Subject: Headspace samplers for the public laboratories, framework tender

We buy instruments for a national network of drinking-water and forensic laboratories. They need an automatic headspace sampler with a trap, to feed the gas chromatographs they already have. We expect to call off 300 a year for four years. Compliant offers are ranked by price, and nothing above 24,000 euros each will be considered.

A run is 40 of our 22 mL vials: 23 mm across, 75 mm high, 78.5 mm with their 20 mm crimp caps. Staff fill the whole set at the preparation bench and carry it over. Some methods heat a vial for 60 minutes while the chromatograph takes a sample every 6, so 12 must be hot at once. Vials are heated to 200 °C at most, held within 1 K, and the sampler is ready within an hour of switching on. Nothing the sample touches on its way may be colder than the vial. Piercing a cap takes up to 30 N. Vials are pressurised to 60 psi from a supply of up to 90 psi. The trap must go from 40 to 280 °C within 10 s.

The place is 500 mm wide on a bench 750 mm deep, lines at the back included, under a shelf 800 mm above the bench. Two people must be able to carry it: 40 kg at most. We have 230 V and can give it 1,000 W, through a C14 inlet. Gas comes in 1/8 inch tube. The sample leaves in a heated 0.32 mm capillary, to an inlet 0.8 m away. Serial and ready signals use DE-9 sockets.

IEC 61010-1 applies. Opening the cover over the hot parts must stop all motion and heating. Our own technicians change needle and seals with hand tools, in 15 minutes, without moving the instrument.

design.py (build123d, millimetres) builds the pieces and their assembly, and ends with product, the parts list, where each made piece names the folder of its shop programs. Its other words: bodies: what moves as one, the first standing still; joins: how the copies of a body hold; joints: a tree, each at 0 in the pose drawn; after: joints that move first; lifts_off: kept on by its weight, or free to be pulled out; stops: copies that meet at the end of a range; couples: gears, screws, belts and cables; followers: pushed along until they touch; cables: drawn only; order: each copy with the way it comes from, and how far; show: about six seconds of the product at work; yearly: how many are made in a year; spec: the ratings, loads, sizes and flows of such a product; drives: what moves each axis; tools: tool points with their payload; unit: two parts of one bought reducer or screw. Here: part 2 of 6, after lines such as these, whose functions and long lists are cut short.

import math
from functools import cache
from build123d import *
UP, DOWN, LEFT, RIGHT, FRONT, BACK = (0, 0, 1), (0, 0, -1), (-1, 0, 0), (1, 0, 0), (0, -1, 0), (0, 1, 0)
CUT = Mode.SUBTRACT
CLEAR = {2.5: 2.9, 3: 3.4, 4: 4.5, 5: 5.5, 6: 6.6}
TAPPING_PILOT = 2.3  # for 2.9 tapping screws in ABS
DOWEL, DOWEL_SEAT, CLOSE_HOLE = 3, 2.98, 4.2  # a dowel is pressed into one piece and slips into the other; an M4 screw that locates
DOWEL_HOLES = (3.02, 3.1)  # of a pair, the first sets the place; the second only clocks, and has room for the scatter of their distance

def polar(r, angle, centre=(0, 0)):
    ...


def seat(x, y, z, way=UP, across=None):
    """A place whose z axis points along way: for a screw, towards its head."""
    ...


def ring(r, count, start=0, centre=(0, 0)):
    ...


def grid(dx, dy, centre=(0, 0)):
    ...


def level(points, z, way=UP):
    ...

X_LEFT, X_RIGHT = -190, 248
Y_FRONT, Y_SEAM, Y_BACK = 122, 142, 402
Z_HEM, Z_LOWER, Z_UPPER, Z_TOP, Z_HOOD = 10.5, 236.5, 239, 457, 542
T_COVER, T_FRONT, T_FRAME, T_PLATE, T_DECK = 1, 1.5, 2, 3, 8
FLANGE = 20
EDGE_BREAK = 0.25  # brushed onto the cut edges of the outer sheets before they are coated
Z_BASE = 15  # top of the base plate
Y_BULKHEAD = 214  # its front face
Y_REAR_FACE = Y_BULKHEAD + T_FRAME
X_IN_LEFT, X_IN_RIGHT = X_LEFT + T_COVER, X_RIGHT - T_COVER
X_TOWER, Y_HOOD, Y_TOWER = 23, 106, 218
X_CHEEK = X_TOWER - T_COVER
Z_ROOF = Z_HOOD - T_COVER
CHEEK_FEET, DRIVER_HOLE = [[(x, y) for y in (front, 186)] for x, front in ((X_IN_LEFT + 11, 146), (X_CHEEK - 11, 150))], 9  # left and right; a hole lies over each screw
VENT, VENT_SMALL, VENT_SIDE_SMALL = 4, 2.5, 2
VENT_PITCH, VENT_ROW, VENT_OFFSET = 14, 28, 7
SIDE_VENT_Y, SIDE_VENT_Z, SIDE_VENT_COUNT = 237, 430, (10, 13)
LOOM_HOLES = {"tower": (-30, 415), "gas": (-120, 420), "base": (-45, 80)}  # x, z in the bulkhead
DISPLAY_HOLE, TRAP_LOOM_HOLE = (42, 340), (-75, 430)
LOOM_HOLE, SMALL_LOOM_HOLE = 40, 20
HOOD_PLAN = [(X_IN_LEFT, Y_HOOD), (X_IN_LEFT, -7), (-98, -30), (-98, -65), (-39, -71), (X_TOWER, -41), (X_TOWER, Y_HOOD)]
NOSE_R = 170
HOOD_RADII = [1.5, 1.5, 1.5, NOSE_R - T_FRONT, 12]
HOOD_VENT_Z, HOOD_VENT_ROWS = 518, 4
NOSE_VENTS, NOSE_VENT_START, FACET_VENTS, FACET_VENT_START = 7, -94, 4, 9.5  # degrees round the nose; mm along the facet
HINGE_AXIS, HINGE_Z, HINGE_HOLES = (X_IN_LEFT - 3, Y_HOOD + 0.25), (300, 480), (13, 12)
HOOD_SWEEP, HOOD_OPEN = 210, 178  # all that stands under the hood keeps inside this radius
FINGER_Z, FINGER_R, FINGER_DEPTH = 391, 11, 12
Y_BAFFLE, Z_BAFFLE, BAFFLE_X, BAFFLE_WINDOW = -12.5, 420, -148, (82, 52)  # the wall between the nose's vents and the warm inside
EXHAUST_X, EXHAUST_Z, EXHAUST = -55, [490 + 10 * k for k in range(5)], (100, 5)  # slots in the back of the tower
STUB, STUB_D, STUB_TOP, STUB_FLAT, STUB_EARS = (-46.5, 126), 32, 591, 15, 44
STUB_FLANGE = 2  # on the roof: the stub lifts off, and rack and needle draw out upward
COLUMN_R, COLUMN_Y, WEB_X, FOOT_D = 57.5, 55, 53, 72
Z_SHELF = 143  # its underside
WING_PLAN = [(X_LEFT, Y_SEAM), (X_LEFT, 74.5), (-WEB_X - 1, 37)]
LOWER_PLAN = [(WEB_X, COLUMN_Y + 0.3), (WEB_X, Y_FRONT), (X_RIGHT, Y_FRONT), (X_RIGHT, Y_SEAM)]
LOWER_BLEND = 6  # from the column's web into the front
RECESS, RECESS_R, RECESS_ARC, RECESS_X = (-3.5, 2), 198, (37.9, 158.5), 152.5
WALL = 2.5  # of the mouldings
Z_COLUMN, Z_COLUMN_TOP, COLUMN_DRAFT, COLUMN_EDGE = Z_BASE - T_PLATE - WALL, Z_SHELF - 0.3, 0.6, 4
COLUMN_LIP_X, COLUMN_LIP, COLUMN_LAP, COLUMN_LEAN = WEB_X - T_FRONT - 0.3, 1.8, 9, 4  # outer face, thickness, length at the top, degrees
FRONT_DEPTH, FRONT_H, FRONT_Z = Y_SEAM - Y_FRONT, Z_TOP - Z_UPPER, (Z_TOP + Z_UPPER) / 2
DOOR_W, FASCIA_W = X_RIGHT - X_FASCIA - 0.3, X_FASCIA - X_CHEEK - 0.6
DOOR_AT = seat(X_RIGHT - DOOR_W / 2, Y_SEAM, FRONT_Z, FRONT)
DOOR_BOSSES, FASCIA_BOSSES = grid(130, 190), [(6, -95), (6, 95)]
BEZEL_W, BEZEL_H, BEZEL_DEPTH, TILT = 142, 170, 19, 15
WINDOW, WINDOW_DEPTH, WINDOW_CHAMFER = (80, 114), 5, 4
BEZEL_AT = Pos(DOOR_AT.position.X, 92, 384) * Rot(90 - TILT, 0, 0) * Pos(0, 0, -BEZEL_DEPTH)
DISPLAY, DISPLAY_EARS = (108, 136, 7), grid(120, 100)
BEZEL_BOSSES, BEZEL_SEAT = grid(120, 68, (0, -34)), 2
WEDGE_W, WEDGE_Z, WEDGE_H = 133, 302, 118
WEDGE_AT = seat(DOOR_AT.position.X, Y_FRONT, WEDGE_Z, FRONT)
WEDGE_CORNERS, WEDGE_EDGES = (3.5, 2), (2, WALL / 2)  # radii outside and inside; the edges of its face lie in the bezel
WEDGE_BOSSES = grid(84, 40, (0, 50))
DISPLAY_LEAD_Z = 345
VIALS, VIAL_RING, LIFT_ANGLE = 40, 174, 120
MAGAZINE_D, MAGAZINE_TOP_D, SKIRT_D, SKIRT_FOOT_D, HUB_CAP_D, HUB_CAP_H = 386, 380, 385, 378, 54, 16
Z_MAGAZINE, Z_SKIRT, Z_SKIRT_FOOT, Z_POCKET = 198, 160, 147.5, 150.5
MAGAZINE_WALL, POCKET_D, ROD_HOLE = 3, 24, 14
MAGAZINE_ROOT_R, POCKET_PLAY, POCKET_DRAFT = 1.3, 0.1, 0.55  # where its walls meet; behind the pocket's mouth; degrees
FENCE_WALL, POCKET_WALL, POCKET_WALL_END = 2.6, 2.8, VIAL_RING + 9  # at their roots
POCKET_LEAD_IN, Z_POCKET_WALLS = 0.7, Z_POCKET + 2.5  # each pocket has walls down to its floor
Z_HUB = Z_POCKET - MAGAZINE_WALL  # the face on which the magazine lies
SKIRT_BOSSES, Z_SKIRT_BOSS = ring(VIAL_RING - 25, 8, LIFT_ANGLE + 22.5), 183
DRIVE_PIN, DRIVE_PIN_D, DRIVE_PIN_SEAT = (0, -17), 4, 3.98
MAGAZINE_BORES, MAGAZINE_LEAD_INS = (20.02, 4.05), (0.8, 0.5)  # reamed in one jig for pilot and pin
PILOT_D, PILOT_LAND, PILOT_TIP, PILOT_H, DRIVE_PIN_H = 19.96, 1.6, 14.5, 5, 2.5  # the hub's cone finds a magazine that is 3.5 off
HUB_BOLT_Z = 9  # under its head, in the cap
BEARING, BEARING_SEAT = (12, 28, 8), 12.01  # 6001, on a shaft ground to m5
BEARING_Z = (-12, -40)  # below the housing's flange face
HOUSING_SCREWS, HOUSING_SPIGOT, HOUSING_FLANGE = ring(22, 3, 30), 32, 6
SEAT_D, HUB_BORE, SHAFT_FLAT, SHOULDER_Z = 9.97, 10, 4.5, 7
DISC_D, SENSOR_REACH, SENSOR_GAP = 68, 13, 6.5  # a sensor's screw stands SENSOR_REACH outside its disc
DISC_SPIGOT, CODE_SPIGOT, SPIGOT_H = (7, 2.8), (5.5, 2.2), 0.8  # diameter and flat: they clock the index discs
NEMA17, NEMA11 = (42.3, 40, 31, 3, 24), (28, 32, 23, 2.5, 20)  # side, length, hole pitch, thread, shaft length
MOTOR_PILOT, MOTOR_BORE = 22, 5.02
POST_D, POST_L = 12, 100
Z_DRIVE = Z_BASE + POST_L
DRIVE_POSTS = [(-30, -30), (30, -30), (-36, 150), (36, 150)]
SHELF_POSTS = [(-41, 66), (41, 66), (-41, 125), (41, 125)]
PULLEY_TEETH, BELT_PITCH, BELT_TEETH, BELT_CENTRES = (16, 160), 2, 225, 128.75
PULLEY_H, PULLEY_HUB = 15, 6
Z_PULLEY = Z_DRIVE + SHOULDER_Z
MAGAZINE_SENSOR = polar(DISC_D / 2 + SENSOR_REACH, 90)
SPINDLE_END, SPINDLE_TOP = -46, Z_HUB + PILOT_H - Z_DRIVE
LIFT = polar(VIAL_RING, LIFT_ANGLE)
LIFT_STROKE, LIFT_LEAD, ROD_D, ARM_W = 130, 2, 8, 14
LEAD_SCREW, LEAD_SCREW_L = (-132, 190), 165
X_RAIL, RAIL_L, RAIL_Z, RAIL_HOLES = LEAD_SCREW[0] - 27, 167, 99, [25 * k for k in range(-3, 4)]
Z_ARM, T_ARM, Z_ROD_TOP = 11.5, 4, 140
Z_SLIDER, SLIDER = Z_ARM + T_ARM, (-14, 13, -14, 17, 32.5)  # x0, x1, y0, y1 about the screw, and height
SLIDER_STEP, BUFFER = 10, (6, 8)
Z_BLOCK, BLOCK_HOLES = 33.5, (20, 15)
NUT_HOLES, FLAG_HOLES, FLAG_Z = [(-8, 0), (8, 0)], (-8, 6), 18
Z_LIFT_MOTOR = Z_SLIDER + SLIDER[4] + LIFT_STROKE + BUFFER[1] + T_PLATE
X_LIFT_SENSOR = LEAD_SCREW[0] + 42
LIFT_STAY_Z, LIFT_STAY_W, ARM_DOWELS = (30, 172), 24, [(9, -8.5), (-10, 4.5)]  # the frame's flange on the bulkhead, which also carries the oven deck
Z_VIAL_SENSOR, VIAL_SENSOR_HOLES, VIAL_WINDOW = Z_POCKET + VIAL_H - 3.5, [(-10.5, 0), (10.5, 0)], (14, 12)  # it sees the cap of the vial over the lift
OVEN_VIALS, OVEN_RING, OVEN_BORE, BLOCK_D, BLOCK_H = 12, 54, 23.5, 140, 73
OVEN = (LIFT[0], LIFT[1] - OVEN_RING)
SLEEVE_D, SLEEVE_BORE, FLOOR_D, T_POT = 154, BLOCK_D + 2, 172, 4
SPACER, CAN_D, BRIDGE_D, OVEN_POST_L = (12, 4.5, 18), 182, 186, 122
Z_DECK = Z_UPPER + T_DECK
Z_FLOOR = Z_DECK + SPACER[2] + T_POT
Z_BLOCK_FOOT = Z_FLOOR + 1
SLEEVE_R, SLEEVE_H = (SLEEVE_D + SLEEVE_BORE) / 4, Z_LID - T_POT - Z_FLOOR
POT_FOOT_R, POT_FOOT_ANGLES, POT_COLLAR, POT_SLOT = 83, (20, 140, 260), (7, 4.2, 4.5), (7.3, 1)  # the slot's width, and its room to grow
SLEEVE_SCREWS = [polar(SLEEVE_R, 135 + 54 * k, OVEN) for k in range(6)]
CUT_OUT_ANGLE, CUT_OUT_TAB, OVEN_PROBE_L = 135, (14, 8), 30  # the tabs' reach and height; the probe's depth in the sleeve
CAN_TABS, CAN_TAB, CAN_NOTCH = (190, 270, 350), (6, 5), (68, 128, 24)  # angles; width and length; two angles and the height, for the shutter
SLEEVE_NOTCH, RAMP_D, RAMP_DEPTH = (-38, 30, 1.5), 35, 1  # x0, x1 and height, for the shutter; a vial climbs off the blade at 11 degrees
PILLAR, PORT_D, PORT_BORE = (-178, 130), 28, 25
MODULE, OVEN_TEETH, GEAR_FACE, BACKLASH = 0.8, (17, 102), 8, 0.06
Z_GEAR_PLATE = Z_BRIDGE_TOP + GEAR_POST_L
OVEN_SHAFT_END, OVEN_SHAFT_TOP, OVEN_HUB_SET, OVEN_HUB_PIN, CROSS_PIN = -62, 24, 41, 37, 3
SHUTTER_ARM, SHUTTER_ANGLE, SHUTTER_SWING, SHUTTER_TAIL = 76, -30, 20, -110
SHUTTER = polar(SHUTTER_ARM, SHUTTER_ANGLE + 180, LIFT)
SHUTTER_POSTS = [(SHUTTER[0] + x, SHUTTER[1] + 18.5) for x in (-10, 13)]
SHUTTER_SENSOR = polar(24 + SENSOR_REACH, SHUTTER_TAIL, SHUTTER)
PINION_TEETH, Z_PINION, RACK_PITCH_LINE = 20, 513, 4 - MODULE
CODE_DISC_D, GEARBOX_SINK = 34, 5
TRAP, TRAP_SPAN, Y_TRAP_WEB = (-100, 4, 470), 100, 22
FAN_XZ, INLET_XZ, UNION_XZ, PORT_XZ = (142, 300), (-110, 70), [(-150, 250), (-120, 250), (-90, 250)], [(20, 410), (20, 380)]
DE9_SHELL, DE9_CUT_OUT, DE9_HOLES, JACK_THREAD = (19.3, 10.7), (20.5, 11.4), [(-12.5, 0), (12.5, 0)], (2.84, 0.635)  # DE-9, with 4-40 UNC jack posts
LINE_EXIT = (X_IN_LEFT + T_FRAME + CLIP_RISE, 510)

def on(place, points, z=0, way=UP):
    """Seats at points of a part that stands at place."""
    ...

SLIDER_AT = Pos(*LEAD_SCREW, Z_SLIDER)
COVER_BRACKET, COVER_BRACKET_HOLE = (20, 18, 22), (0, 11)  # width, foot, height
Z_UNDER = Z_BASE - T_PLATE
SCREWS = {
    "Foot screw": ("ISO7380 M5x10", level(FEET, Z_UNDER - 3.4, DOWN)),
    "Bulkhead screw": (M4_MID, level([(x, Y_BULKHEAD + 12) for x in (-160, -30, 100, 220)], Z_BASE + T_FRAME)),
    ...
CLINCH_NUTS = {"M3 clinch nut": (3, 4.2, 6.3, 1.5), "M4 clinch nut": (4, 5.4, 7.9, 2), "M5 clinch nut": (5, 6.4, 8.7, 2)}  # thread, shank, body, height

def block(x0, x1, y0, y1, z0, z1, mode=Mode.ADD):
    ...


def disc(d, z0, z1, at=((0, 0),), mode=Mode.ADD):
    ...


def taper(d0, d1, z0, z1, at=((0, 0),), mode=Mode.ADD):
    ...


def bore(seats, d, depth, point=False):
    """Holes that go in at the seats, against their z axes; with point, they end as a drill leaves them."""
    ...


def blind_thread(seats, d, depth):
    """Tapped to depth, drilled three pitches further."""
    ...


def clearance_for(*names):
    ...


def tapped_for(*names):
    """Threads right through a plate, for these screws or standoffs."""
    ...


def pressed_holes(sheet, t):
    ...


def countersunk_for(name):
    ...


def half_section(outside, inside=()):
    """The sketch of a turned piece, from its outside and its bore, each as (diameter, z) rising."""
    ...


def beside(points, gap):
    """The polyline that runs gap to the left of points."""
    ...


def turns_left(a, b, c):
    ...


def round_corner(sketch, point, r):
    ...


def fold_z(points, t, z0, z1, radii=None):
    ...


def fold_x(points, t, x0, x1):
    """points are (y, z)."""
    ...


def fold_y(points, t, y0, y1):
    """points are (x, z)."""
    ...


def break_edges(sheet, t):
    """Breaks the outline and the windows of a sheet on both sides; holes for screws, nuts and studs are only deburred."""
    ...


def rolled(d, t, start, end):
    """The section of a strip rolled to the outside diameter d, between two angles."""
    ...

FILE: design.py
def bar_between(a, b, width, mode=Mode.ADD):
    """In a sketch: a round-ended bar from a to b."""
    with Locations(((a[0] + b[0]) / 2, (a[1] + b[1]) / 2)):
        SlotCenterToCenter(math.dist(a, b), width, rotation=math.degrees(math.atan2(b[1] - a[1], b[0] - a[0])), mode=mode)


def rectangle(x0, x1, y0, y1, r=0, mode=Mode.ADD):
    with Locations(((x0 + x1) / 2, (y0 + y1) / 2)):
        RectangleRounded(x1 - x0, y1 - y0, r, mode=mode) if r else Rectangle(x1 - x0, y1 - y0, mode=mode)


def circles(d, points, mode=Mode.ADD):
    with Locations(*points):
        Circle(d / 2, mode=mode)


def gear_outline(teeth, z, phase=0):
    """Involute teeth of 20 degrees; the first is centred phase pitches from +x."""
    pitch = MODULE * teeth / 2
    base, root, tip = pitch * math.cos(math.radians(20)), pitch - 1.25 * MODULE, pitch + MODULE
    involute = lambda r: math.degrees(math.tan(a := math.acos(min(base / r, 1))) - a)
    half = lambda r: 90 / teeth - math.degrees(BACKLASH / 2 / pitch) + involute(pitch) - involute(r)
    flank = [root] * (root < base) + [max(base, root) + (tip - max(base, root)) * k / 3 for k in range(4)]
    tooth = [(r, -half(r)) for r in flank] + [(r, half(r)) for r in flank[::-1]]
    with BuildSketch(Plane.XY.offset(z)) as sketch:
        Polygon(*[polar(r, 360 * (k + phase) / teeth + a) for k in range(teeth) for r, a in tooth], align=None)
    return sketch.sketch


def drafted_box(w, h, r, z0, z1, draft=1, edge=0):
    """A rounded box that narrows from z0 to z1, where its edge may be rounded."""
    with BuildPart() as box:
        with BuildSketch(Plane.XY.offset(z0)):
            RectangleRounded(w, h, r)
        extrude(amount=z1 - z0, taper=draft)
        if edge:
            fillet(box.faces().sort_by(Axis.Z)[-1].edges(), edge)
    return box.part


def pilots(points, z0, z1):
    taper(TAPPING_PILOT, TAPPING_PILOT - (z1 - z0) / 50, z0, z1, points, CUT)


def bosses(points, z0, z1):
    """Screw bosses that hang from z1 down to z0, with their pilot holes."""
    taper(6, 6 + (z1 - z0) / 40, z0, z1 + 0.5, points)
    pilots(points, z0, z1)


# ================================================================ covers
def vent_triples(place, small):
    """A vent and the two small ones above and below it."""
    return [(Pos(0, 0, z) * place, d) for z, d in ((0, VENT), (-VENT_OFFSET, small), (VENT_OFFSET, small))]


def cut_vents(places, small, brushed, singles=()):
    """They are punched from outside, and brushing breaks their mouths."""
    holes = [hole for place in places for hole in vent_triples(place, small)] + [(place, small) for place in singles]
    for d in (VENT, small):
        mouth = [(d, -EDGE_BREAK), (d + 2 * EDGE_BREAK + 2, 1)] if brushed else [(d, 1)]
        punch = revolve(half_section([(d, -3), *mouth]), Axis.Z, mode=Mode.PRIVATE)
        with Locations(*[p for p, size in holes if size == d]):
            add(punch, mode=CUT)


def make_hood(brushed=True):
    with BuildPart() as hood:
        fold_z(HOOD_PLAN, T_FRONT, Z_UPPER, Z_HOOD, HOOD_RADII)
        centre = hood.edges().filter_by(GeomType.CIRCLE).sort_by(SortBy.RADIUS)[-1].arc_center
        step = math.degrees(VENT_PITCH / NOSE_R)
        nose = [(polar(NOSE_R, a, (centre.X, centre.Y)), a) for a in (NOSE_VENT_START + k * step for k in range(NOSE_VENTS))]
        slant = math.degrees(math.atan2(HOOD_PLAN[2][1] - HOOD_PLAN[1][1], HOOD_PLAN[2][0] - HOOD_PLAN[1][0]))
        facet = [(polar(FACET_VENT_START + k * VENT_PITCH, slant, HOOD_PLAN[1]), slant - 90) for k in range(FACET_VENTS)]
        cut_vents([seat(*p, HOOD_VENT_Z - row * VENT_ROW, (*polar(1, a), 0), UP) for p, a in nose + facet for row in range(HOOD_VENT_ROWS)], VENT_SMALL, brushed)
        pressed_holes("Hood", T_FRONT)
        if brushed:
            break_edges(hood, T_FRONT)
    return hood.part


def hood_plan(inset):
    """All that lies inset inside the hood's outer face."""
    points = beside(HOOD_PLAN, inset)
    with BuildSketch() as sketch:
        Polygon(*points, align=None)
        for k, r in enumerate(HOOD_RADII, 1):
            round_corner(sketch, points[k], max(r + T_FRONT - inset, 1) if turns_left(*points[k - 1:k + 2]) else r + inset)
    return sketch.sketch


def make_hood_top(brushed=True):
    with BuildPart() as top:
        extrude(hood_plan(T_FRONT), T_FRONT, dir=UP)
        if brushed:
            break_edges(top, T_FRONT)
    return top.part


def make_hood_floor():  # shuts the nose beyond the oven deck
    with BuildPart() as floor:
        with BuildSketch():
            add(hood_plan(T_FRONT))
            circles(2 * HOOD_SWEEP, [HINGE_AXIS], CUT)
            rectangle(-58, X_TOWER, -80, 70, mode=Mode.INTERSECT)
        extrude(amount=T_FRONT, dir=UP)
    return floor.part


def make_air_baffle():  # the trap's fan draws through its window, and so gets only room air
    with BuildPart() as baffle:
        fold_x([(-80, Z_BAFFLE), (Y_BAFFLE, Z_BAFFLE), (Y_BAFFLE, Z_HOOD - T_FRONT)], T_COVER, BAFFLE_X, X_TOWER - T_FRONT)
        extrude(hood_plan(T_FRONT), Z_HOOD, dir=UP, mode=Mode.INTERSECT)
        with BuildSketch(Plane.XZ.offset(-Y_BAFFLE)):
            with Locations(TRAP[::2]):
                RectangleRounded(*BAFFLE_WINDOW, 5)
        extrude(amount=T_COVER, dir=FRONT, mode=CUT)
    return baffle.part


def make_finger_cup():  # the floor of the finger hold
    x, back, half = X_CHEEK - T_FRAME, X_CHEEK - FINGER_DEPTH - T_COVER, FINGER_R + 2
    with BuildPart() as cup:
        fold_y([(x, FINGER_Z + half), (back, FINGER_Z + half), (back, FINGER_Z - half), (x, FINGER_Z - half)], T_COVER, Y_HOOD + 0.5, Y_HOOD + 2 * FINGER_R)
    return cup.part


def make_striker():
    with BuildPart() as striker:
        block(-12, 0, -12, 12, 0, T_FRONT)
        fillet(striker.edges().filter_by(Axis.Z).group_by(Axis.X)[0], 2)
    return striker.part


def make_side_panel(brushed=True):
    with BuildPart() as panel:
        fold_y([(X_RIGHT, Z_HEM), (X_RIGHT, Z_TOP), (X_IN_LEFT + 0.2, Z_TOP)], T_COVER, Y_SEAM + 0.5, Y_BACK)
        block(X_LEFT, X_TOWER + 0.3, Y_SEAM, Y_TOWER + 0.3, Z_TOP - 2, Z_TOP + 1, CUT)  # for the tower
        columns, rows = SIDE_VENT_COUNT
        row_ends = (SIDE_VENT_Y - VENT_OFFSET, SIDE_VENT_Y + (columns - 1) * VENT_PITCH + VENT_OFFSET)  # a small hole closes each row at both ends
        vents = lambda ys: [seat(X_RIGHT, y, SIDE_VENT_Z - j * VENT_ROW, RIGHT) for y in ys for j in range(rows)]
        cut_vents(vents(SIDE_VENT_Y + i * VENT_PITCH for i in range(columns)), VENT_SIDE_SMALL, brushed, vents(row_ends))
        clearance_for("Cover screw", "Top screw")
        pressed_holes("Side panel", T_COVER)
        if brushed:
            break_edges(panel, T_COVER)
    return panel.part


def make_left_panel(brushed=True):
    with BuildPart() as panel:
        block(X_LEFT, X_IN_LEFT, Y_SEAM + 0.5, Y_BACK, Z_HEM, Z_TOP)
        clearance_for("Cover screw")
        pressed_holes("Left panel", T_COVER)
        if brushed:
            break_edges(panel, T_COVER)
    return panel.part


def make_tower_cover(brushed=True):
    with BuildPart() as cover:
        fold_y([(X_TOWER, Z_TOP + 0.3), (X_TOWER, Z_HOOD), (X_LEFT, Z_HOOD), (X_LEFT, Z_TOP + 0.3)], T_COVER, Y_SEAM + 1, Y_TOWER - 2.5)
        fold_x([(Y_TOWER, Z_TOP + 0.3), (Y_TOWER, Z_HOOD), (Y_SEAM + 1, Z_HOOD)], T_COVER, X_LEFT + 2.5, X_TOWER - 2.5)
        bore([seat(LINE_EXIT[0], Y_TOWER, LINE_EXIT[1], BACK)], 25, T_COVER)  # for the heated line
        with BuildSketch(Plane.XZ.offset(-Y_TOWER)):
            with Locations(*[(EXHAUST_X, z) for z in EXHAUST_Z]):
                SlotOverall(*EXHAUST)
        extrude(amount=T_COVER, dir=FRONT, mode=CUT)
        clearance_for("Tower cover screw")
        pressed_holes("Tower cover", T_COVER)
        if brushed:
            break_edges(cover, T_COVER)
    return cover.part


def cheek(x, inward, top):
    """A side of the tower, its outer face at x; its top flange is top wide."""
    t, way = T_FRAME, lambda points: points if inward < 0 else points[::-1]
    with BuildPart() as part:
        fold_y(way([(x, Z_UPPER), (x, Z_ROOF - t * (inward > 0)), (x + inward * top, Z_ROOF - t * (inward > 0))]), t, Y_HOOD + 0.5, Y_BULKHEAD - 5)
        block(x, x + inward * t, 133, Y_BULKHEAD, Z_UPPER, Z_DECK + 5, CUT)
        fold_y(way([(x + inward * 18, Z_DECK), (x, Z_DECK), (x, Z_TOP)]), t, 136, Y_BULKHEAD - 7)
        fold_z(way([(x, Y_SEAM), (x, Y_BULKHEAD), (x + inward * FLANGE, Y_BULKHEAD)]), t, Z_DECK + 5, Z_TOP - 6)
        clearance_for("Cheek foot screw")
    return part.part


def make_left_cheek(brushed=True):
    with BuildPart() as part:
        add(cheek(X_IN_LEFT, 1, FLANGE))
        bore(level(CHEEK_FEET[0], Z_ROOF), DRIVER_HOLE, 2 * T_FRAME)
        pressed_holes("Left cheek", T_FRAME)
        if brushed:
            break_edges(part, T_FRAME)
    return part.part


def make_right_cheek(brushed=True):  # its top flange is the tower's roof
    with BuildPart() as part:
        add(cheek(X_CHEEK, -1, X_CHEEK - X_IN_LEFT - 1))
        bore([seat(X_CHEEK, Y_HOOD, FINGER_Z, RIGHT)], 2 * FINGER_R, T_FRAME)  # finger hold at the hood's edge
        bore(level([STUB], Z_ROOF), STUB_D - 4, T_FRAME)
        bore(level(CHEEK_FEET[1], Z_ROOF), DRIVER_HOLE, T_FRAME)  # under the tower cover
        clearance_for("Roof screw")
        bore(SCREWS["Tower cover screw"][1][:2], CLEAR[4], 4)
        pressed_holes("Right cheek", T_FRAME)
        if brushed:
            break_edges(part, T_FRAME)
    return part.part


def make_lower_front(brushed=True):
    with BuildPart() as front:
        fold_z(LOWER_PLAN, T_FRONT, Z_HEM, Z_LOWER, [LOWER_BLEND, T_FRONT])
        block(0, RECESS_X, 0, Y_SEAM, Z_SHELF + T_FRONT, Z_UPPER, CUT)  # for the magazine
        if brushed:
            break_edges(front, T_FRONT)
    return front.part


def make_wing(brushed=True):
    with BuildPart() as wing:
        fold_z(WING_PLAN, T_FRONT, Z_HEM, Z_LOWER)
        block(X_LEFT - 1, 0, 0, WING_PLAN[1][1] + 4, Z_SHELF + T_FRONT, Z_UPPER, CUT)  # for the magazine
        if brushed:
            break_edges(wing, T_FRONT)
    return wing.part


def arm_way(width, mode):
    """In a sketch: the strip along which the lift's arm lies."""
    bar_between(LIFT, LEAD_SCREW, width, mode)


def make_shelf(brushed=True):  # under the magazine
    wing, front = beside(WING_PLAN, T_FRONT), beside(LOWER_PLAN, T_FRONT)
    with BuildPart() as shelf:
        with BuildSketch() as plan:
            Polygon((WEB_X, 0), (WEB_X, COLUMN_Y), (front[0][0], COLUMN_Y), front[1], front[2], (front[2][0], Y_BULKHEAD),
                    (wing[0][0], Y_BULKHEAD), wing[1], wing[2], (wing[2][0], 0), align=None)
            round_corner(plan, front[1], LOWER_BLEND + T_FRONT)
            Circle(COLUMN_R)
            circles(2 * (RECESS_R + T_FRONT), [RECESS], Mode.INTERSECT)
            bar_between((0, 0), (0, BELT_CENTRES), HUB_CAP_D, CUT)  # hub, belt and motor screws are reached through it
            circles(CLEAR[3], SHELF_POSTS, CUT)
            arm_way(ARM_W + 3, CUT)
        extrude(amount=T_FRONT, dir=UP)
        if brushed:
            break_edges(shelf, T_FRONT)
    return shelf.part


RECESS_H = Z_LOWER - Z_SHELF - T_FRONT
ARM_NOTCH = (LIFT_ANGLE + 2, 24, 3)  # angle, width, height: the lift's arm ends its stroke here
VIAL_WINDOW_AT = (round(math.degrees(math.acos((LIFT[0] - RECESS[0]) / RECESS_R))), Z_VIAL_SENSOR - Z_SHELF - T_FRONT)  # angle, height


def make_recess_wall(brushed=True):
    with BuildPart() as wall:
        extrude(rolled(2 * (RECESS_R + T_FRONT), T_FRONT, *RECESS_ARC), RECESS_H, dir=UP)
        with Locations(Rot(0, 0, ARM_NOTCH[0])):
            Box(RECESS_R + 10, ARM_NOTCH[1], 2 * ARM_NOTCH[2], align=(Align.MIN, Align.CENTER, Align.CENTER), mode=CUT)
        with Locations(Pos(0, 0, VIAL_WINDOW_AT[1]) * Rot(0, 0, VIAL_WINDOW_AT[0])):
            Box(RECESS_R + 10, *VIAL_WINDOW, align=(Align.MIN, Align.CENTER, Align.CENTER), mode=CUT)
        if brushed:
            break_edges(wall, T_FRONT)
    return wall.part


def column_body():
    with BuildPart() as lips:
        with BuildSketch(Plane.XY.offset(Z_COLUMN_TOP)):
            rectangle(-COLUMN_LIP_X, COLUMN_LIP_X, COLUMN_Y - COLUMN_LAP, COLUMN_Y + 2 * COLUMN_LAP)
        extrude(amount=Z_COLUMN - Z_COLUMN_TOP, taper=COLUMN_DRAFT)
        fillet(lips.faces().sort_by(Axis.Z)[0].edges().filter_by(Axis.Y), COLUMN_EDGE)
        split(bisect_by=Plane(seat(0, COLUMN_Y + COLUMN_LAP, Z_COLUMN_TOP, BACK) * Rot(-COLUMN_LEAN, 0, 0)), keep=Keep.BOTTOM)
    with BuildPart() as body:
        with BuildSketch(Plane.XY.offset(Z_COLUMN_TOP)):
            Circle(COLUMN_R)
            rectangle(-WEB_X - 0.5, WEB_X + 0.5, 0, COLUMN_Y)
            rectangle(-COLUMN_R, COLUMN_R, COLUMN_Y, 100, mode=CUT)
        extrude(amount=Z_COLUMN - Z_COLUMN_TOP, taper=COLUMN_DRAFT)
        fillet([e for e in body.faces().sort_by(Axis.Z)[0].edges() if e.center().Y < COLUMN_Y - 5], COLUMN_EDGE)
        add(lips.part)
    return body.part


def column_room():
    web, lip = WEB_X + 0.5 - WALL, COLUMN_LIP_X - COLUMN_LIP
    side = [(web, 0), (web, COLUMN_Y - 8), (lip, COLUMN_Y), (lip, COLUMN_Y + 2 * COLUMN_LAP)]
    with BuildPart() as room:
        with BuildSketch(Plane.XY.offset(Z_COLUMN_TOP)):
            Circle(COLUMN_R - WALL)
            Polygon(*side, *[(-x, y) for x, y in side[::-1]], align=None)
        extrude(amount=Z_COLUMN + WALL - Z_COLUMN_TOP, taper=COLUMN_DRAFT)
        fillet([e for e in room.faces().sort_by(Axis.Z)[0].edges() if e.center().Y < COLUMN_Y + 1.5 * COLUMN_LAP], COLUMN_EDGE - WALL)
    return room.part


def make_column_cover():
    with BuildPart() as cover:
        add(column_body())
        add(column_room(), mode=CUT)
        clearance_for("Column screw", "Column foot screw")
        disc(11, 0, Z_BASE, DRIVE_POSTS[:2], CUT)  # for two screw heads
    return cover.part


COLUMN_FOOT = [(FOOT_D - 4, 0), (FOOT_D - 2, 1), (FOOT_D - 2, 3.5), (FOOT_D, 3.5), (FOOT_D, Z_COLUMN - 0.5), (FOOT_D - 1, Z_COLUMN)], [(12, 0), (12, 4), (CLEAR[5], 4), (CLEAR[5], Z_COLUMN)]


def make_column_foot():
    with BuildPart() as foot:
        revolve(half_section(*COLUMN_FOOT), Axis.Z)
    return foot.part


RIM_GAP = 0.2  # the fronts bear on their bosses


def front_body(width):
    with BuildPart() as body:
        add(drafted_box(width, FRONT_H, 3, RIM_GAP, FRONT_DEPTH, edge=2))
    return body.part


def front_tray(width, points):
    with BuildPart() as tray:
        add(front_body(width))
        add(drafted_box(width - 2 * WALL, FRONT_H - 2 * WALL, 1.4, RIM_GAP, FRONT_DEPTH - WALL, edge=0.8), mode=CUT)
        bosses(points, 0, FRONT_DEPTH - WALL)
    return tray.part


def make_upper_front():
    with BuildPart() as front:
        add(front_tray(DOOR_W, DOOR_BOSSES))
        disc(CLEAR[3], 0, FRONT_DEPTH, [(x, y + WEDGE_Z - FRONT_Z) for x, y in WEDGE_BOSSES], CUT)
        disc(SMALL_LOOM_HOLE, 0, FRONT_DEPTH, [(0, DISPLAY_LEAD_Z - FRONT_Z)], CUT)
    return front.part


def make_fascia():
    with BuildPart() as fascia:
        add(front_tray(FASCIA_W, FASCIA_BOSSES))
    return fascia.part


def bezel_body():
    w, h = WINDOW
    with BuildPart() as body:
        add(drafted_box(BEZEL_W, BEZEL_H, 3, 0, BEZEL_DEPTH, 1.5, edge=1.5))
        for grow, z in ((0, BEZEL_DEPTH - WINDOW_DEPTH), (2 * WINDOW_CHAMFER, BEZEL_DEPTH)):
            with BuildSketch(Plane.XY.offset(z)):
                Rectangle(w + grow, h + grow)
        loft(mode=CUT)
    return body.part


def bezel_notch():  # here it hooks over the cabinet's edge
    with BuildPart() as notch:
        with Locations(BEZEL_AT.inverse() * Pos(BEZEL_AT.position.X, Y_FRONT - 0.2, Z_TOP + 0.3)):
            Box(2 * BEZEL_W, 40, 80, align=(Align.CENTER, Align.MIN, Align.MAX))
    return notch.part


def make_bezel():
    inside, glass = BEZEL_DEPTH - WALL, BEZEL_DEPTH - WINDOW_DEPTH
    with BuildPart() as room:
        add(drafted_box(BEZEL_W - 2 * WALL, BEZEL_H - 2 * WALL, 1.4, 0, inside, 1.5, edge=0.7))
        for grow, z in ((4, glass), (11, inside)):  # the window's lip
            with BuildSketch(Plane.XY.offset(z)):
                Rectangle(WINDOW[0] + grow, WINDOW[1] + grow)
        loft(mode=CUT)
    with BuildPart() as bezel:
        add(bezel_body())
        add(room.part, mode=CUT)
        bosses(BEZEL_BOSSES, BEZEL_SEAT, inside)
        bosses(DISPLAY_EARS, glass - DISPLAY[2] + 1.5, inside)
        add(bezel_notch(), mode=CUT)
    return bezel.part

WEDGE_FACE = WEDGE_AT.inverse() * BEZEL_AT * Pos(0, 0, BEZEL_SEAT)


def wedge_body(inset=0, height=WEDGE_H):
    with BuildPart() as body:
        with Locations((0, height / 2 + inset)):
            add(drafted_box(WEDGE_W - 2 * inset, height, WEDGE_CORNERS[bool(inset)], 0, 40))
        split(bisect_by=Plane(WEDGE_FACE * Pos(0, 0, -inset)), keep=Keep.BOTTOM)
        fillet(body.faces().sort_by(Axis.Z)[-1].edges(), WEDGE_EDGES[bool(inset)])
    return body.part


def make_wedge():
    with BuildPart() as wedge:
        add(wedge_body())
        add(wedge_body(WALL, WEDGE_H - 7), mode=CUT)
        with BuildPart() as posts:
            taper(6, 6.8, 0, 34, WEDGE_BOSSES)
            split(bisect_by=Plane(WEDGE_FACE * Pos(0, 0, -1)), keep=Keep.BOTTOM)
        pilots(WEDGE_BOSSES, 0, 34)
        disc(4.2, 0, 40, [tuple((WEDGE_FACE * Pos(x, y, -WALL / 2)).position)[:2] for x, y in BEZEL_BOSSES], CUT)
        disc(SMALL_LOOM_HOLE + 6, 0, 40, [(0, DISPLAY_LEAD_Z - WEDGE_Z)], CUT)
    return wedge.part


STUB_H = STUB_TOP - Z_ROOF


def stub_tube(inset):
    with BuildPart() as tube:
        with BuildSketch():
            Circle(STUB_D / 2 + 0.3 - inset)
            rectangle(STUB_FLAT + 0.3 - inset, STUB_D, -STUB_D, STUB_D, mode=CUT)
        extrude(amount=STUB_H - inset, taper=1 if inset else 0.6)
        fillet(tube.faces().sort_by(Axis.Z)[-1].edges(), 0.6)
    return tube.part


def stub_body():
    with BuildPart() as body:
        add(stub_tube(0))
        with BuildSketch():
            Circle(STUB_D / 2 + 0.8)
            SlotCenterToCenter(STUB_EARS, 10)
        extrude(amount=STUB_FLANGE)
    return body.part


def make_stub():
    with BuildPart() as stub:
        add(stub_body())
        add(stub_tube(2), mode=CUT)
        disc(CLEAR[3], 0, STUB_FLANGE, [(-STUB_EARS / 2, 0), (STUB_EARS / 2, 0)], CUT)
    return stub.part


# ================================================================ magazine
POCKETS = ring(VIAL_RING, VIALS, LIFT_ANGLE)
WELL_D, SKIRT_BORE = 44, 2 * (VIAL_RING - 34)
RIM_LAND = 2  # straight at the parting line, for the gates


def magazine_body():
    with BuildPart() as body:
        revolve(half_section([(MAGAZINE_D, Z_SKIRT), (MAGAZINE_D, Z_SKIRT + RIM_LAND), (MAGAZINE_TOP_D, Z_MAGAZINE)]), Axis.Z)
        fillet(body.edges().filter_by(GeomType.CIRCLE).sort_by(Axis.Z)[-1], 2)
    return body.part


def magazine_well():
    with BuildPart() as well:
        taper(WELL_D - 2, WELL_D, Z_POCKET, Z_MAGAZINE)
        fillet(edges_at(well, Z_POCKET, 0, WELL_D), MAGAZINE_ROOT_R)
    return well.part


def pocket_lead_ins():
    with BuildPart() as cones:
        taper(POCKET_D, POCKET_D + 2 * POCKET_LEAD_IN, Z_MAGAZINE - POCKET_LEAD_IN, Z_MAGAZINE, POCKETS)
    return cones.part


def fin(foot, root):
    """A radial wall with draft, between two levels, each (z, r0, r1, thickness)."""
    with BuildPart() as wall:
        for z, r0, r1, t in (foot, root):
            with BuildSketch(Plane.XY.offset(z)):
                rectangle(r0, r1, -t / 2, t / 2)
        loft()
    return wall.part


def edges_at(part, z, r0, r1):
    """The edges that lie at the height z, between two radii."""
    return [e for e in part.edges() if all(abs((e @ s).Z - z) < 0.01 and r0 < math.hypot((e @ s).X, (e @ s).Y) < r1 for s in (0, 0.5, 1))]


def pocket_walls():
    """A fence, straight behind each pocket, and a wall between each two pockets; they hang from the magazine's top"""
    under, fence, half_pitch = Z_MAGAZINE - MAGAZINE_WALL, VIAL_RING - POCKET_D / 2 - POCKET_PLAY, 180 / VIALS
    with BuildPart() as walls:
        with BuildSketch(Plane.XY.offset(Z_POCKET_WALLS)) as plan:
            RegularPolygon(fence, VIALS, major_radius=False, rotation=LIFT_ANGLE + half_pitch)
            with PolarLocations(0, VIALS, LIFT_ANGLE + half_pitch):
                rectangle(fence - 1, POCKET_WALL_END, -POCKET_WALL / 2, POCKET_WALL / 2)
            fillet([v for v in plan.vertices() if math.hypot(v.X, v.Y) < VIAL_RING], MAGAZINE_ROOT_R + 0.2)
            RegularPolygon(fence - FENCE_WALL, VIALS, major_radius=False, rotation=LIFT_ANGLE + half_pitch, mode=CUT)
        extrude(amount=under - Z_POCKET_WALLS)
        draft(walls.faces().sort_by(Axis.Z)[1:-1], Plane.XY.offset(under), -POCKET_DRAFT)
    return walls.part


def magazine_moulding():
    t, under = MAGAZINE_WALL, Z_MAGAZINE - MAGAZINE_WALL
    outer, root = VIAL_RING + POCKET_D / 2 + POCKET_PLAY, under + 0.5
    with BuildPart() as magazine:
        add(magazine_body())
        taper(MAGAZINE_D - 2 * t, MAGAZINE_TOP_D - 2 * t + 0.5, Z_SKIRT, under, mode=CUT)
        taper(WELL_D + 2 * t - 2, WELL_D + 2 * t, Z_HUB, root)
        add(pocket_walls())  # a fence, two walls and a rib guide each vial; none has a ledge
        fillet(edges_at(magazine, under, 0, MAGAZINE_D), MAGAZINE_ROOT_R)
        with BuildSketch(Plane.YZ) as rib:  # eight ribs, from the well to the screw bosses
            Polygon((-0.75, Z_SKIRT_BOSS - 12), (0.75, Z_SKIRT_BOSS - 12), (1.05, under), (3, under), (3, root), (-3, root), (-3, under), (-1.05, under), align=None)
            fillet([v for v in rib.vertices() if abs(v.X) < 2 and v.Y > Z_SKIRT_BOSS], t / 4)
        with BuildPart(mode=Mode.PRIVATE) as blade:
            extrude(rib.sketch, math.hypot(*SKIRT_BOSSES[0]), dir=RIGHT)
            split(bisect_by=Plane((WELL_D, 0, Z_SKIRT_BOSS - 12), z_dir=(-0.14, 0, 1)), keep=Keep.TOP)
        with PolarLocations(0, len(SKIRT_BOSSES), LIFT_ANGLE + 22.5):
            add(blade.part)
        add(magazine_well(), mode=CUT)
        bosses(SKIRT_BOSSES, Z_SKIRT_BOSS, under)
        with PolarLocations(0, VIALS, LIFT_ANGLE):
            add(fin((Z_SKIRT + 1, outer + 0.4, MAGAZINE_D / 2 - t / 2, 1.3), (root, outer, MAGAZINE_TOP_D / 2 - t / 2, 2)))
        taper(POCKET_D + 0.1, POCKET_D, under - MAGAZINE_ROOT_R, Z_MAGAZINE - POCKET_LEAD_IN, POCKETS, CUT)
        add(pocket_lead_ins(), mode=CUT)
    return magazine.part


def make_magazine():
    with BuildPart() as magazine:
        add(magazine_moulding())
        for at, d, lead_in in zip(((0, 0), DRIVE_PIN), MAGAZINE_BORES, MAGAZINE_LEAD_INS):
            disc(d, Z_HUB, Z_POCKET, [at], CUT)
            taper(d + 2 * lead_in, d, Z_HUB, Z_HUB + lead_in, [at], CUT)
    return magazine.part


def skirt_body():
    with BuildPart() as body:
        revolve(half_section([(SKIRT_FOOT_D, Z_SKIRT_FOOT), (SKIRT_D, Z_SKIRT - RIM_LAND), (SKIRT_D, Z_SKIRT - RIM_GAP)]), Axis.Z)
    return body.part


def skirt_wells():
    with BuildPart() as wells:
        taper(7.8, 7, Z_HUB, Z_SKIRT_BOSS - WALL, SKIRT_BOSSES)
    return wells.part


def make_skirt():
    with BuildPart() as skirt:
        add(skirt_body())
        taper(SKIRT_FOOT_D - 3, MAGAZINE_D - 6, Z_POCKET, Z_SKIRT - RIM_GAP, mode=CUT)
        disc(SKIRT_BORE, Z_HUB, Z_POCKET, mode=CUT)
        taper(12, 11.2, Z_POCKET, Z_SKIRT_BOSS, SKIRT_BOSSES)
        add(skirt_wells(), mode=CUT)
        disc(CLEAR[3], Z_POCKET, Z_SKIRT_BOSS, SKIRT_BOSSES, CUT)
        disc(ROD_HOLE, Z_HUB, Z_POCKET, POCKETS, CUT)
    return skirt.part


def hub_cap_body(inset=0):
    d, top = HUB_CAP_D - 2 * inset, HUB_CAP_H - inset
    with BuildPart() as body:
        revolve(half_section([(d, 0), (d - 0.8, top - 1.6), (24, top)]), Axis.Z)
        for z, r in ((top - 1.6, 3.5 - inset), (top, 60)):
            fillet(body.edges().filter_by(GeomType.CIRCLE).filter_by_position(Axis.Z, z - 0.01, z + 0.01), r)
    return body.part


def hub_cap_moulding():
    with BuildPart() as ribs:  # they carry the bolt's pull when a hand leans on the magazine's rim
        with BuildSketch(Plane.YZ) as rib:
            Polygon((-0.6, 1), (0.6, 1), (0.9, HUB_CAP_H), (-0.9, HUB_CAP_H), align=None)
        blade = extrude(rib.sketch, HUB_CAP_D / 2, dir=RIGHT, mode=Mode.PRIVATE)
        with PolarLocations(0, 6):
            add(blade)
        add(hub_cap_body(1), mode=Mode.INTERSECT)
    with BuildPart() as cap:
        add(hub_cap_body())
        add(hub_cap_body(WALL), mode=CUT)
        taper(14, 14.5, 0.5, HUB_CAP_H - 2)
        add(ribs.part)
    return cap.part


def make_hub_bolt():
    with BuildPart() as bolt:
        revolve(half_section([(4.8, -60), (6, -59.4), (6, 0)]), Axis.Z)
        hexagon(10, 0, 4)
    return bolt.part


def make_hub_cap():
    with BuildPart() as cap:
        add(hub_cap_moulding())
        add(Pos(0, 0, HUB_BOLT_Z) * make_hub_bolt(), mode=CUT)
    return cap.part

# ================================================================ chassis
def arm_outline(grow, mode=Mode.ADD):
    """In a sketch: the lift's arm, grown all round."""
    x, y = LEAD_SCREW
    arm_way(ARM_W + 2 * grow, mode)
    rectangle(x + SLIDER[0] - grow, x + SLIDER[1] + grow, y - 12 - grow, y + SLIDER_STEP - 2 + grow, 2 + grow, mode)


def make_base_plate(brushed=True):
    neck, lap = WEB_X - 6, COLUMN_Y + COLUMN_LAP + 2
    with BuildPart() as base:
        with BuildSketch(Plane.XY.offset(Z_UNDER)):
            Polygon((neck, 0), (neck, Y_FRONT + 4), (X_IN_RIGHT - 2, Y_FRONT + 4), (X_IN_RIGHT - 2, Y_BACK), (X_IN_LEFT + 2, Y_BACK),
                    (X_IN_LEFT + 2, 78), (-WEB_X - 3, 42), (-WEB_X - 3, lap), (-neck, lap), (-neck, 0), align=None)
            Circle(neck + 3)
            arm_outline(1.5, CUT)
        extrude(amount=T_PLATE, dir=UP)
        clearance_for("Pillar foot screw", "Drive post screw", "Rear panel screw", "Supply screw", "Cover bracket screw")
        pressed_holes("Base plate", T_PLATE)
        if brushed:
            break_edges(base, T_PLATE)
    return base.part


def upright_tray(y, way):
    """A wall across the cabinet, its outer face at y, with a flange on each edge that points along way."""
    t, lip, turn = T_FRAME, y + way * FLANGE, lambda points: points[::way]
    gap, top = 2 * t + 0.5, Z_TOP - T_COVER
    with BuildPart() as tray:
        fold_z(turn([(X_IN_LEFT, lip), (X_IN_LEFT, y), (X_IN_RIGHT, y), (X_IN_RIGHT, lip)]), t, Z_BASE + gap, top - gap)
        fold_x(turn([(lip, top), (y, top), (y, Z_BASE), (lip, Z_BASE)]), t, X_IN_LEFT + gap, X_IN_RIGHT - gap)
    return tray.part


def make_bulkhead():
    with BuildPart() as bulkhead:
        add(upright_tray(Y_BULKHEAD, 1))
        bore([seat(x, Y_REAR_FACE, z, BACK) for x, z in LOOM_HOLES.values()], LOOM_HOLE, T_FRAME)
        bore([seat(x, Y_REAR_FACE, z, BACK) for x, z in (DISPLAY_HOLE, TRAP_LOOM_HOLE)], SMALL_LOOM_HOLE, T_FRAME)
        bore(SCREWS["Lift stay screw"][1] + SCREWS["Deck screw"][1], CLOSE_HOLE, T_FRAME)  # these set the lift under the load port
        clearance_for("Bulkhead screw", "Cheek screw")
        pressed_holes("Bulkhead", T_FRAME)
    return bulkhead.part


def make_rear_panel(brushed=True):
    with BuildPart() as panel:
        add(upright_tray(Y_BACK, -1))
        with BuildSketch(Plane.XZ.offset(-Y_BACK)):
            with Locations(INLET_XZ):
                RectangleRounded(27.5, 47.5, 1)  # IEC 60320 C14 inlet with switch
            with Locations(*PORT_XZ):
                RectangleRounded(*DE9_CUT_OUT, 1)  # DE-9
                SlotCenterToCenter(math.dist(*DE9_HOLES), 3.2)
            circles(8.4, UNION_XZ)
            for k in range(-4, 5):  # the fan's grille
                with Locations((FAN_XZ[0], FAN_XZ[1] + 8 * k)):
                    SlotCenterToCenter(round(2 * math.sqrt(36 ** 2 - (8 * k) ** 2)), 5)
        extrude(amount=T_FRAME, dir=FRONT, mode=CUT)
        clearance_for("Cabinet fan screw")
        pressed_holes("Rear panel", T_FRAME)
        if brushed:
            break_edges(panel, T_FRAME)
    return panel.part


def make_front_frame():
    t, leg, top = T_FRAME, RECESS_X + 8, Z_TOP - T_COVER - 0.5
    with BuildPart() as frame:
        fold_z([(X_CHEEK, Y_SEAM + 48), (X_CHEEK, Y_SEAM), (X_IN_RIGHT, Y_SEAM), (X_IN_RIGHT, Y_SEAM + FLANGE)], t, Z_BASE + 4.5, top)
        block(0, leg, Y_FRONT, Y_BULKHEAD, 0, Z_UPPER + 1, CUT)  # for the magazine's recess
        fold_x([(Y_SEAM, Z_UPPER), (Y_SEAM, Z_BASE), (Y_SEAM + FLANGE, Z_BASE)], t, leg, X_IN_RIGHT - 4.5)
        bore([seat(DOOR_AT.position.X, Y_SEAM + t, DISPLAY_LEAD_Z, BACK)], SMALL_LOOM_HOLE, t)
        clearance_for("Front frame screw", "Front frame side screw", "Front screw")
        pressed_holes("Front frame", T_FRAME)
    return frame.part


def angle_bracket(size, t, hole, at):
    width, foot, height = size
    with BuildPart() as bracket:
        fold_x([(0, height), (0, 0), (foot, 0)], t, -width / 2, width / 2)
        disc(hole, 0, t, [at], CUT)
    return bracket.part


def make_cover_bracket():  # ties the lower cover to the base
    return angle_bracket(COVER_BRACKET, T_FRAME, CLINCH_NUTS["M4 clinch nut"][1], COVER_BRACKET_HOLE)


def post_section(length):
    return [(POST_D - 1, 0), (POST_D, 0.5), (POST_D, length - 0.5), (POST_D - 1, length)]


POST_THREAD = 12
PILLAR_L = Z_UPPER - Z_BASE


@cache
def post(length):
    with BuildPart() as part:
        revolve(half_section(post_section(length)), Axis.Z)
        blind_thread([seat(0, 0, length), seat(0, 0, 0, DOWN)], 5, POST_THREAD)
    return part.part


def make_post():
    return post(POST_L)


def make_oven_post():
    return post(OVEN_POST_L)


def make_pillar():
    return post(PILLAR_L)


# ================================================================ spindles
HOUSING = ([(35, -44.5), (36, -44), (36, -HOUSING_FLANGE), (52, -HOUSING_FLANGE), (52, 0), (HOUSING_SPIGOT - 0.05, 0), (HOUSING_SPIGOT - 0.05, 2), (HOUSING_SPIGOT - 1, 2.5)],
           [(29, -44.5), (BEARING[1], -44), (BEARING[1], -3.8), (24, -3.8), (24, 2.5)])
CIRCLIP_GROOVE = (29.4, BEARING_Z[1] - 1.3, BEARING_Z[1])  # DIN 472, 28 x 1.2


def make_bearing_housing():
    with BuildPart() as housing:
        revolve(half_section(*HOUSING), Axis.Z)
        disc(*CIRCLIP_GROOVE, mode=CUT)
        disc(CLEAR[3], -HOUSING_FLANGE, 0, HOUSING_SCREWS, CUT)
    return housing.part


SPACER_L = BEARING_Z[0] - BEARING_Z[1] - BEARING[2] - 0.1
BEARING_SPACER = [(BEARING[1] - 0.2, 0), (BEARING[1] - 0.2, SPACER_L)], [(24, 0), (24, SPACER_L)]


def make_bearing_spacer():
    return turned(*map(tuple, BEARING_SPACER))


def shaft_section(top):
    """From the collar between the bearings up to the top end."""
    return [(15, BEARING_Z[1] + BEARING[2]), (15, BEARING_Z[0]), (BEARING_SEAT, BEARING_Z[0]), (BEARING_SEAT, SHOULDER_Z - 0.5),
            (BEARING[0] - 1, SHOULDER_Z), (SEAT_D, SHOULDER_Z), (SEAT_D, top - 0.5), (SEAT_D - 1, top)]


SPINDLE = [(DISC_SPIGOT[0], SPINDLE_END - SPIGOT_H), (DISC_SPIGOT[0], SPINDLE_END), (BEARING[0] - 1, SPINDLE_END), (BEARING_SEAT, SPINDLE_END + 0.5),
           (BEARING_SEAT, BEARING_Z[1] + BEARING[2])] + shaft_section(SPINDLE_TOP)
OVEN_SHAFT = [(SEAT_D - 1, OVEN_SHAFT_END), (SEAT_D, OVEN_SHAFT_END + 0.5), (SEAT_D, -45), (BEARING[0] - 1, -45), (BEARING_SEAT, -44.5),
              (BEARING_SEAT, BEARING_Z[1] + BEARING[2])] + shaft_section(OVEN_SHAFT_TOP) + [(DISC_SPIGOT[0], OVEN_SHAFT_TOP), (DISC_SPIGOT[0], OVEN_SHAFT_TOP + SPIGOT_H)]
CROSS_PIN_Z = Z_BLOCK_FOOT + BLOCK_H + OVEN_HUB_PIN - Z_GEAR_PLATE
FLAT_L = 6
SPINDLE_FLATS = [SHOULDER_Z + PULLEY_HUB / 2 + 0.5, SHOULDER_Z + PULLEY_H + 4]
OVEN_SHAFT_FLATS = [Z_BLOCK_FOOT + BLOCK_H + OVEN_HUB_SET - Z_GEAR_PLATE, SHOULDER_Z + GEAR_FACE + 4]
SPINDLE_THREADS, DISC_THREAD = (6, 10), (4, 8)


def flats(places):
    for z in places:
        block(-5, 5, SHAFT_FLAT, 6, z - FLAT_L / 2, z + FLAT_L / 2, CUT)


def make_magazine_spindle():
    with BuildPart() as spindle:
        revolve(half_section(SPINDLE), Axis.Z)
        flats(SPINDLE_FLATS)
        blind_thread([seat(0, 0, SPINDLE_TOP)], *SPINDLE_THREADS)
        block(-5, 5, DISC_SPIGOT[1], 5, SPINDLE_END - SPIGOT_H, SPINDLE_END, CUT)
        blind_thread([seat(0, 0, SPINDLE_END - SPIGOT_H, DOWN)], *DISC_THREAD)
    return spindle.part


def make_oven_shaft():
    with BuildPart() as shaft:
        revolve(half_section(OVEN_SHAFT), Axis.Z)
        flats(OVEN_SHAFT_FLATS)
        block(-5, 5, DISC_SPIGOT[1], 5, OVEN_SHAFT_TOP, OVEN_SHAFT_TOP + SPIGOT_H, CUT)
        blind_thread([seat(0, 0, OVEN_SHAFT_TOP + SPIGOT_H)], *DISC_THREAD)
        bore([seat(SEAT_D / 2, 0, CROSS_PIN_Z, RIGHT)], CROSS_PIN, SEAT_D + 1)
    return shaft.part


def hub_bore(d, z0, z1):
    return [(d + 0.6, z0), (d, z0 + 0.3), (d, z1 - 0.3), (d + 0.6, z1)]


def set_screw_hole(d, r, z):
    bore([seat(0, r, z, BACK)], d, r)


MAGAZINE_HUB_H = Z_HUB - Z_PULLEY - PULLEY_H
MAGAZINE_HUB = ([(21, 0), (22, 0.5), (22, MAGAZINE_HUB_H - 4), (50, MAGAZINE_HUB_H - 4), (50, MAGAZINE_HUB_H - 0.5), (49, MAGAZINE_HUB_H),
                 (PILOT_D, MAGAZINE_HUB_H), (PILOT_D, MAGAZINE_HUB_H + PILOT_LAND), (PILOT_TIP, MAGAZINE_HUB_H + PILOT_H)], hub_bore(HUB_BORE, 0, MAGAZINE_HUB_H + PILOT_H))


def make_magazine_hub():
    with BuildPart() as hub:
        revolve(half_section(*MAGAZINE_HUB), Axis.Z)
        set_screw_hole(4, 11, 4)
        disc(DRIVE_PIN_SEAT, 0, MAGAZINE_HUB_H, [DRIVE_PIN], CUT)
    return hub.part


def index_disc(d, slots, spigot):
    """Slots for the light barrier; the wide one is home. What is left between it and the pockets, the controller stores as an offset."""
    with BuildSketch() as hole:
        Circle(spigot[0] / 2 + 0.05)
        rectangle(-5, 5, spigot[1] + 0.05, 5, mode=CUT)
    with BuildPart() as part:
        with BuildSketch():
            Circle(d / 2)
            with PolarLocations(d / 2 - 3, slots):
                Rectangle(8, 1.5, mode=CUT)
            rectangle(d / 2 - 7, d / 2 + 1, -1.3, 1.3, mode=CUT)
            add(hole.sketch, mode=CUT)
        extrude(amount=1)
    return part.part


def make_magazine_index_disc():
    return index_disc(DISC_D, VIALS, DISC_SPIGOT)


def make_oven_index_disc():
    return index_disc(DISC_D, OVEN_VIALS, DISC_SPIGOT)


def make_code_disc():
    return index_disc(CODE_DISC_D, PINION_TEETH, CODE_SPIGOT)


def make_drive_plate():
    with BuildPart() as plate:
        with BuildSketch(Plane.XY.offset(Z_DRIVE)) as plan:
            Polygon((-38, -38), (38, -38), (48, 40), (48, 174), (-48, 174), (-48, 40), align=None)
            fillet(plan.vertices(), 8)
            circles(HOUSING_SPIGOT + 0.2, [(0, 0)], CUT)
            for d, points in ((MOTOR_PILOT + 0.5, [(0, BELT_CENTRES)]), (CLEAR[3], grid(NEMA17[2], NEMA17[2], (0, BELT_CENTRES)))):
                with Locations(*[(x, y - 0.5) for x, y in points]):  # the motor slides to tension the belt
                    SlotCenterToCenter(4, d, rotation=90, mode=CUT)
        extrude(amount=T_PLATE, dir=UP)
        clearance_for("Drive plate screw")
        tapped_for("Magazine housing screw", "Shelf standoff")
        bore(level([MAGAZINE_SENSOR], Z_DRIVE, DOWN), 3, T_PLATE)
    return plate.part


# ================================================================ lift
def make_lift_frame():
    (x, y), half = LEAD_SCREW, 21
    with BuildPart() as frame:
        fold_y([(X_RAIL - 26, Z_BASE), (X_RAIL, Z_BASE), (X_RAIL, Z_LIFT_MOTOR - T_PLATE), (x + half, Z_LIFT_MOTOR - T_PLATE)], T_PLATE, y - half, y + half)
        chamfer(frame.edges().filter_by(Axis.Z).group_by(Axis.X)[-1], 4.5)
        block(X_RAIL - T_PLATE, X_RAIL, Y_BULKHEAD - 3 * T_PLATE, Y_BULKHEAD, LIFT_STAY_Z[0] - T_PLATE, LIFT_STAY_Z[1] + T_PLATE, CUT)  # relief for the flange's bend
        fold_z([(X_RAIL, y), (X_RAIL, Y_BULKHEAD), (X_RAIL - LIFT_STAY_W, Y_BULKHEAD)], T_PLATE, *LIFT_STAY_Z)
        bore(level([LEAD_SCREW], Z_LIFT_MOTOR), MOTOR_PILOT + 0.2, T_PLATE)
        clearance_for("Lift frame screw", "Lift motor screw")
        tapped_for("Rail screw", "Lift stay screw")
    return frame.part


NUT_BORE, SLIDER_THREAD, DOWEL_DEPTH = 10.5, 8, 7


def make_lift_slider():
    x0, x1, y0, y1, h = SLIDER
    with BuildPart() as slider:
        block(x0, x1, y0, y1, 0, h)
        block(x0, x1, SLIDER_STEP, y1, 0, BUFFER[1] + Z_BASE - Z_SLIDER, CUT)  # lands on the lower buffer
        disc(NUT_BORE, 0, h, mode=CUT)
        blind_thread(level(NUT_HOLES, h) + level(NUT_HOLES, 0, DOWN), 3, SLIDER_THREAD)
        blind_thread([seat(x, y1, FLAG_Z, BACK) for x in FLAG_HOLES], 3, 6)
        bore(level(ARM_DOWELS, 0, DOWN), DOWEL_SEAT, DOWEL_DEPTH, point=True)
        bore([seat(x1, y, z, RIGHT) for y, z in grid(*BLOCK_HOLES, (0, Z_BLOCK - Z_SLIDER))], CLEAR[3], x1 - x0)
    return slider.part


def make_lift_arm():
    with BuildPart() as arm:
        with BuildSketch(Plane.XY.offset(Z_ARM)):
            arm_outline(0)
            circles(9, [LEAD_SCREW], CUT)
        extrude(amount=T_ARM, dir=UP)
        clearance_for("Arm screw", "Rod screw")
        for place, d in zip(on(SLIDER_AT, ARM_DOWELS), DOWEL_HOLES):
            bore([place], d, T_ARM)
    return arm.part


ROD_L = Z_ROD_TOP - Z_SLIDER
LIFT_ROD = [(ROD_D - 0.6, 0), (ROD_D, 0.3), (ROD_D, ROD_L - 0.5), (ROD_D - 1, ROD_L)]


def make_lift_rod():
    with BuildPart() as rod:
        revolve(half_section(LIFT_ROD), Axis.Z)
        blind_thread([seat(0, 0, 0, DOWN)], 4, 8)
    return rod.part


def make_lift_flag():
    with BuildPart() as flag:
        with BuildSketch():
            rectangle(SLIDER[0] + 1, X_LIFT_SENSOR - LEAD_SCREW[0] - SENSOR_REACH, -5, 5, 1)
            circles(CLEAR[3], [(x, 0) for x in FLAG_HOLES], CUT)
        extrude(amount=1)
    return flag.part


# ================================================================ oven
def make_oven_deck():
    with BuildPart() as deck:
        with BuildSketch(Plane.XY.offset(Z_UPPER)):
            add(hood_plan(T_FRONT + 1.5))
            circles(2 * HOOD_SWEEP - 4, [HINGE_AXIS], Mode.INTERSECT)
            rectangle(X_IN_LEFT + T_FRAME + 0.3, X_CHEEK - T_FRAME - 0.3, Y_HOOD, Y_BULKHEAD)
            circles(PORT_D + 0.3, [LIFT], CUT)
        extrude(amount=T_DECK, dir=UP)
        clearance_for("Pillar top screw")
        countersunk_for("Oven post screw")
        bore(level([polar((CAN_D - T_COVER) / 2, a, OVEN) for a in CAN_TABS], Z_DECK), CAN_TAB[0] + 0.8, T_DECK)
        tapped_for("Cheek foot screw", "Hood switch screw", "Can screw", "Oven foot screw")
        bore(level(SHUTTER_POSTS + [SHUTTER_SENSOR], Z_DECK), 3, T_DECK)
        blind_thread([s * Pos(0, 0, -T_FRAME) for s in SCREWS["Deck screw"][1]], 4, 10)
    return deck.part


PORT_H = Z_FLOOR - T_POT - 0.1 - Z_UPPER
LOAD_PORT = [(PORT_D, 0), (PORT_D, T_DECK), (PORT_D + 4, T_DECK), (PORT_D + 4, T_DECK + 2), (PORT_D, T_DECK + 2), (PORT_D, PORT_H)], [(PORT_D - 1.2, 0), (PORT_BORE, 4), (PORT_BORE, PORT_H)]


def make_load_port():
    with BuildPart() as port:
        revolve(half_section(*LOAD_PORT), Axis.Z)
    return port.part


def about_oven(*points):
    return [(x - OVEN[0], y - OVEN[1]) for x, y in points]


def oven_floor_blank():
    (pivot,), shut, wide = about_oven(SHUTTER), SHUTTER_ANGLE, SHUTTER_ANGLE + SHUTTER_SWING
    swing = CenterArc(pivot, SHUTTER_ARM, shut, SHUTTER_SWING + 10)
    with BuildPart() as floor:
        with BuildSketch():
            Circle(FLOOR_D / 2)
            circles(CLEAR[3], about_oven(*SLEEVE_SCREWS), CUT)
            circles(4, about_oven(OVEN), CUT)  # tapped, for the block's probe
            for a in POT_FOOT_ANGLES:
                bar_between(polar(POT_FOOT_R - POT_SLOT[1], a), polar(FLOOR_D / 2, a), POT_SLOT[0], CUT)
            SlotArc(swing, POCKET_D + 1, mode=CUT)  # where the shutter swings
            Polygon(polar(6, shut - 90, pivot), polar(SHUTTER_ARM, shut - 4.5, pivot), polar(SHUTTER_ARM, wide + 12, pivot), polar(6, wide + 90, pivot), align=None, mode=CUT)
        extrude(amount=-T_POT)
    return floor.part


def make_oven_floor():
    with BuildPart() as floor:
        add(oven_floor_blank())
        taper(PORT_BORE - 1, RAMP_D, -RAMP_DEPTH * (RAMP_D - PORT_BORE + 1) / (RAMP_D - PORT_BORE), 0, about_oven(LIFT), CUT)
    return floor.part


SLEEVE = [(SLEEVE_D, 0), (SLEEVE_D, SLEEVE_H - 0.5), (SLEEVE_D - 1, SLEEVE_H)], [(SLEEVE_BORE, 0), (SLEEVE_BORE, SLEEVE_H - 0.5), (SLEEVE_BORE + 1, SLEEVE_H)]
SLEEVE_THREAD, PROBE_BORE, CAN_H = 7.5, (3.1, OVEN_PROBE_L + 1), OVEN_POST_L - 0.3
